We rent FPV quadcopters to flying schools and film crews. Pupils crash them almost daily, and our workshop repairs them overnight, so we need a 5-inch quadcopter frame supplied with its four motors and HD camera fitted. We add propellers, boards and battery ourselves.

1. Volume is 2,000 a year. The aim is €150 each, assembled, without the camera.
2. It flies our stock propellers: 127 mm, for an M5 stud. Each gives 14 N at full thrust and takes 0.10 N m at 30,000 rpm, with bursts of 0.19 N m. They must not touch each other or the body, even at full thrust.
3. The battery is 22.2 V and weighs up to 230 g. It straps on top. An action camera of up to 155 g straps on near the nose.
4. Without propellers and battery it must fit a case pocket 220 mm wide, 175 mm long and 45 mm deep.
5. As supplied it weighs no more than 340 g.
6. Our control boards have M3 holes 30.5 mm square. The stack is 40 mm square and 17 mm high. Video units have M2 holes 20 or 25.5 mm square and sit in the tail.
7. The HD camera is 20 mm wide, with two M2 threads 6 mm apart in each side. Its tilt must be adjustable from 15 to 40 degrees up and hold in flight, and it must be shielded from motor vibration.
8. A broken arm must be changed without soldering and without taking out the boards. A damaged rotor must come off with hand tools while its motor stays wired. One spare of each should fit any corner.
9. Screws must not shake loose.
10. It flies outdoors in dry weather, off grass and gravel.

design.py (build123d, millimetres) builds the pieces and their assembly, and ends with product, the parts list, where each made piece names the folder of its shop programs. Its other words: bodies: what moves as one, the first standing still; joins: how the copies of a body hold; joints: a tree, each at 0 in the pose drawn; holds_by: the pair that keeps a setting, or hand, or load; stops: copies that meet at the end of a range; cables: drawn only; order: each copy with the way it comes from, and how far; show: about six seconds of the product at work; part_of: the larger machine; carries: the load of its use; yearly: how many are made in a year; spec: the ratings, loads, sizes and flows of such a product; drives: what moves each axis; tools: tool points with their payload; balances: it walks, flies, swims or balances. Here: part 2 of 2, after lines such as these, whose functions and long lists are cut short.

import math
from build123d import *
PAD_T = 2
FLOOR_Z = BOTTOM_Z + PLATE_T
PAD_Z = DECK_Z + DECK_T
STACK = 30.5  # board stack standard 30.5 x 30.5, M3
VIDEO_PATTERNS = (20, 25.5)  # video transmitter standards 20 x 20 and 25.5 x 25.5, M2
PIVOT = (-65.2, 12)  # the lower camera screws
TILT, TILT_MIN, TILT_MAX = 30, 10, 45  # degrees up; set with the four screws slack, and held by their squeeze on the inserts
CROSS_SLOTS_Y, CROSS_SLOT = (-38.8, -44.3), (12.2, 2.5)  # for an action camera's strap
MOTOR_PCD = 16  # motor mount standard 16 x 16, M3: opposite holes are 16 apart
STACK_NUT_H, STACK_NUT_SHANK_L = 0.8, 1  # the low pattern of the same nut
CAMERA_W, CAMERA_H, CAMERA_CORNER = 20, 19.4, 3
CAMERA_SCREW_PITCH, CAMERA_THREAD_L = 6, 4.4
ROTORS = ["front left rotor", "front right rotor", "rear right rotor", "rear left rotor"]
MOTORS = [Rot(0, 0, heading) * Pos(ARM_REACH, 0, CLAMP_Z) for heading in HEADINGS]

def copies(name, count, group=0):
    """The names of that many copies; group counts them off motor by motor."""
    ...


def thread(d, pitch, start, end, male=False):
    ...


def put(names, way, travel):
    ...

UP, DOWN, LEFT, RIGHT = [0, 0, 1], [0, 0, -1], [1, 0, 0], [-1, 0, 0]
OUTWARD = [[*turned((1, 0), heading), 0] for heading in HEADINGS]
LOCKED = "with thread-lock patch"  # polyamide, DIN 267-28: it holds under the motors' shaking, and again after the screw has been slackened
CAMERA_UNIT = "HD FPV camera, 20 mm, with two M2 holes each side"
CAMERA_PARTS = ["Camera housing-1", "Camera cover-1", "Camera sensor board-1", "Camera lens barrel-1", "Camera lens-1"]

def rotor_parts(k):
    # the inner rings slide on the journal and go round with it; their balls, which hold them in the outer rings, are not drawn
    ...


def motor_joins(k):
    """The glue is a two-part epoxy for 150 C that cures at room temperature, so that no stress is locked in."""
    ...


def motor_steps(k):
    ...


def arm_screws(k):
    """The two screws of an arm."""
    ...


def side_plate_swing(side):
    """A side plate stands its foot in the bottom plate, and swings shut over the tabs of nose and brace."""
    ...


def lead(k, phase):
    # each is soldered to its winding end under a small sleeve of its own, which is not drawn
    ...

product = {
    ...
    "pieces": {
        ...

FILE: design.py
        "Stack nut": {"bought": "low broaching press nut M3, knurled shank, for a 4.2 hole", "material": "steel", "finish": "zinc steel", "grams": 0.15, "threads": [thread(3, 0.5, (0, 0, STACK_NUT_H), (0, 0, -STACK_NUT_SHANK_L))]},
        "Arm screw": {"bought": f"ISO7380 M3x12 {LOCKED}", "finish": "blackened steel"},
        "Standoff screw": {"bought": f"ISO7380 M3x8 {LOCKED}", "finish": "blackened steel"},
        "Motor screw": {"bought": f"ISO7380 M3x8 {LOCKED}", "finish": "blackened steel"},
        "Deck screw": {"bought": f"ISO7380 M3x6 {LOCKED}", "finish": "blackened steel"},
        "Camera screw": {"bought": f"ISO4762 M2x8 {LOCKED}", "finish": "stainless steel"},
        "Camera housing": {
            "bought": CAMERA_UNIT, "material": "magnesium alloy", "finish": "#58595b paint", "grams": 4.5,
            "threads": [thread(2, 0.4, (side * CAMERA_W / 2, way * CAMERA_SCREW_PITCH / 2, 0), (side * (CAMERA_W / 2 - CAMERA_THREAD_L), way * CAMERA_SCREW_PITCH / 2, 0)) for side in (1, -1) for way in (1, -1)],
        },
        "Camera cover": {"bought": CAMERA_UNIT, "material": "magnesium alloy", "finish": "#353537 paint", "grams": 0.8},
        "Camera sensor board": {"bought": CAMERA_UNIT, "material": "FR4", "finish": "green plastic", "grams": 0.8},
        "Camera lens barrel": {"bought": CAMERA_UNIT, "material": "aluminium", "finish": "black anodised", "grams": 1.8},
        "Camera lens": {"bought": CAMERA_UNIT, "material": "glass", "finish": "#77793a plastic", "grams": 0.4},
    },
    "bodies": {"frame": ["Bottom plate-1"], **{name: rotor_parts(k) for k, name in enumerate(ROTORS)}, "camera": CAMERA_PARTS + copies("Camera screw", 4)},
    "joins": [
        *[[nut, "Clamp plate-1", "press"] for nut in copies("Press nut", 8) + copies("Stack nut", 4)], ["Press nut-9", "Cage brace-1", "press"], ["Battery pad-1", "Deck-1", "glue"],  # the pad is self-adhesive
        ["Camera insert left-1", "Side plate-1", "press"], ["Camera insert right-1", "Side plate-2", "press"],
        *[join for k in range(4) for join in motor_joins(k)],
    ],
    "joints": [
        *[{"name": name, "type": "hinge", "on": "frame", "moves": name, "at": list(motor.position), "axis": UP} for name, motor in zip(ROTORS, MOTORS)],
        # the camera can also be set 4.7 further back in its slots; only its tilt about the lower screws is a joint here
        {"name": "camera tilt", "type": "hinge", "on": "frame", "moves": "camera", "at": [0, PIVOT[0], FLOOR_Z + PIVOT[1]], "axis": RIGHT, "range": [TILT_MIN - TILT, TILT_MAX - TILT], "holds_by": ["Camera screw-3", "Camera insert left-1"]},
    ],
    "stops": [{"joint": "camera tilt", "at": end - TILT, "between": ["Camera screw-3", "Camera insert left-1"]} for end in (TILT_MIN, TILT_MAX)],
    # 1750 KV gives 5.5 mN m an ampere: 18 A steady, 35 A peak; 30,000 rpm under a 5-inch propeller
    "drives": [{"joint": name, "by": [f"Stator core-{k + 1}", f"Flux ring-{k + 1}"], "rated": 0.1, "peak": 0.19, "speed": 180000} for k, name in enumerate(ROTORS)],
    "tools": [{"on": "Battery pad-1", "at": [0, 0, PAD_Z + PAD_T], "payload_kg": 0.23}, {"on": "Deck-1", "at": [0, CROSS_SLOTS_Y[1], PAD_Z], "payload_kg": 0.155}],
    "balances": True,  # it flies once the pilot has added propellers, boards and battery; as it is, it stands on its screw heads and chins
    "part_of": "5-inch FPV quadcopter",
    # The frame comes without electronics: the bay under the deck is empty, and each motor's three leads are cut short and capped on its arm.
    # No circuit is closed until the pilot fits what follows, none of which is drawn.
    # Battery rail: six lithium polymer cells on the pad, 22.2 V (25.2 V full), 140 A peak, through an XT60 plug and 12 AWG leads.
    # Motors 1 to 4: 35 A peak each from a 50 A four-in-one speed controller on the 30.5 pattern, by the three 20 AWG phase leads below, lengthened along the arm. Back-EMF commutates and brakes them: no encoder, no brake.
    # Video rail: 9 V, 2 A from the flight controller to a video unit on the 25.5 pattern in the tail; its coaxial lead plugs into the keyed socket in the camera's back.
    # Stop: the radio's arm switch and the failsafe cut all four drives; the battery plug is the only hard isolation.
    "cables": [lead(k, phase) for k in range(4) for phase in (-1, 0, 1)],
    "order": [
        {"group": "clamp", "steps": [{"put": ["Clamp plate-1"]}, put(copies("Press nut", 8), UP, 6), put(copies("Stack nut", 4), DOWN, 6)]},
        # one hand holds the first arm and the other the clamp plate while two screws go in; they stay half a turn slack until the last arm is in
        {"put": ["Bottom plate-1"]}, put("Arm-1", UP, 10), put("@clamp", UP, 10), put(arm_screws(0), DOWN, 15),
        # each further arm slides in between the plates, which carry it, until its root seats, and is screwed at once
        *[step for k in (1, 2, 3) for step in (put(f"Arm-{k + 1}", OUTWARD[k], 40), put(arm_screws(k), DOWN, 15))],
        # cross standoff and camera are screwed to the right cheek on the bench, one at a time, and go in with it as one
        {"group": "right cheek", "steps": [
            {"put": ["Side plate-2"]}, put("Camera insert right-1", LEFT, 6), put("Cross standoff-1", LEFT, 6), put("Standoff screw-8", RIGHT, 12),
            put(CAMERA_PARTS, LEFT, 30), put(copies("Camera screw", 4)[1::2], RIGHT, 12),
        ]},
        {"put": ["@right cheek"], **side_plate_swing(-1)},
        # one hand keeps hold of the brace while the other swings the left cheek shut; one screw then closes the cage
        {"group": "brace", "steps": [{"put": ["Cage brace-1"]}, put("Press nut-9", DOWN, 6)]}, put("@brace", LEFT, 6),
        {"group": "left cheek", "steps": [{"put": ["Side plate-1"]}, put("Camera insert left-1", RIGHT, 6)]}, {"put": ["@left cheek"], **side_plate_swing(1)},
        put("Standoff screw-7", LEFT, 12), put(copies("Camera screw", 4)[::2], LEFT, 12),
        put(copies("Standoff", 6), UP, 12), put(copies("Standoff screw", 6), DOWN, 12),
        put("Deck-1", UP, 10), put(copies("Deck screw", 7), UP, 10), put("Battery pad-1", UP, 6),
        *[step for k in range(4) for step in motor_steps(k)],
    ],
    "show": [
        {"move": {"camera tilt": TILT_MIN - TILT}, "seconds": 0.8}, {"move": {"camera tilt": TILT_MAX - TILT}, "seconds": 1}, {"move": {"camera tilt": 0}, "seconds": 0.6},
        {"move": {name: (-1) ** (k + 1) * 1440 for k, name in enumerate(ROTORS)}, "seconds": 4, "steady": True},
    ],
    "carries": [{"on": ["Battery pad-1"], "newtons": 25}, {"on": ["Deck-1"], "newtons": 13}],  # a 230 g battery and a 155 g action camera at full thrust
    "spec": {
        "grams": 304,
        "volts": 22.2,
        "mates": [["Clamp plate-1", f"holes {STACK}"], ["Bottom plate-1", f"holes {VIDEO_PATTERNS[1]}"], ["Arm-1", f"PCD {MOTOR_PCD}"], ["Motor shaft-1", "M5"]],
        "loads": [{"on": shaft, "newtons": 14, "way": UP} for shaft in copies("Motor shaft", 4)],  # full thrust
    },
}
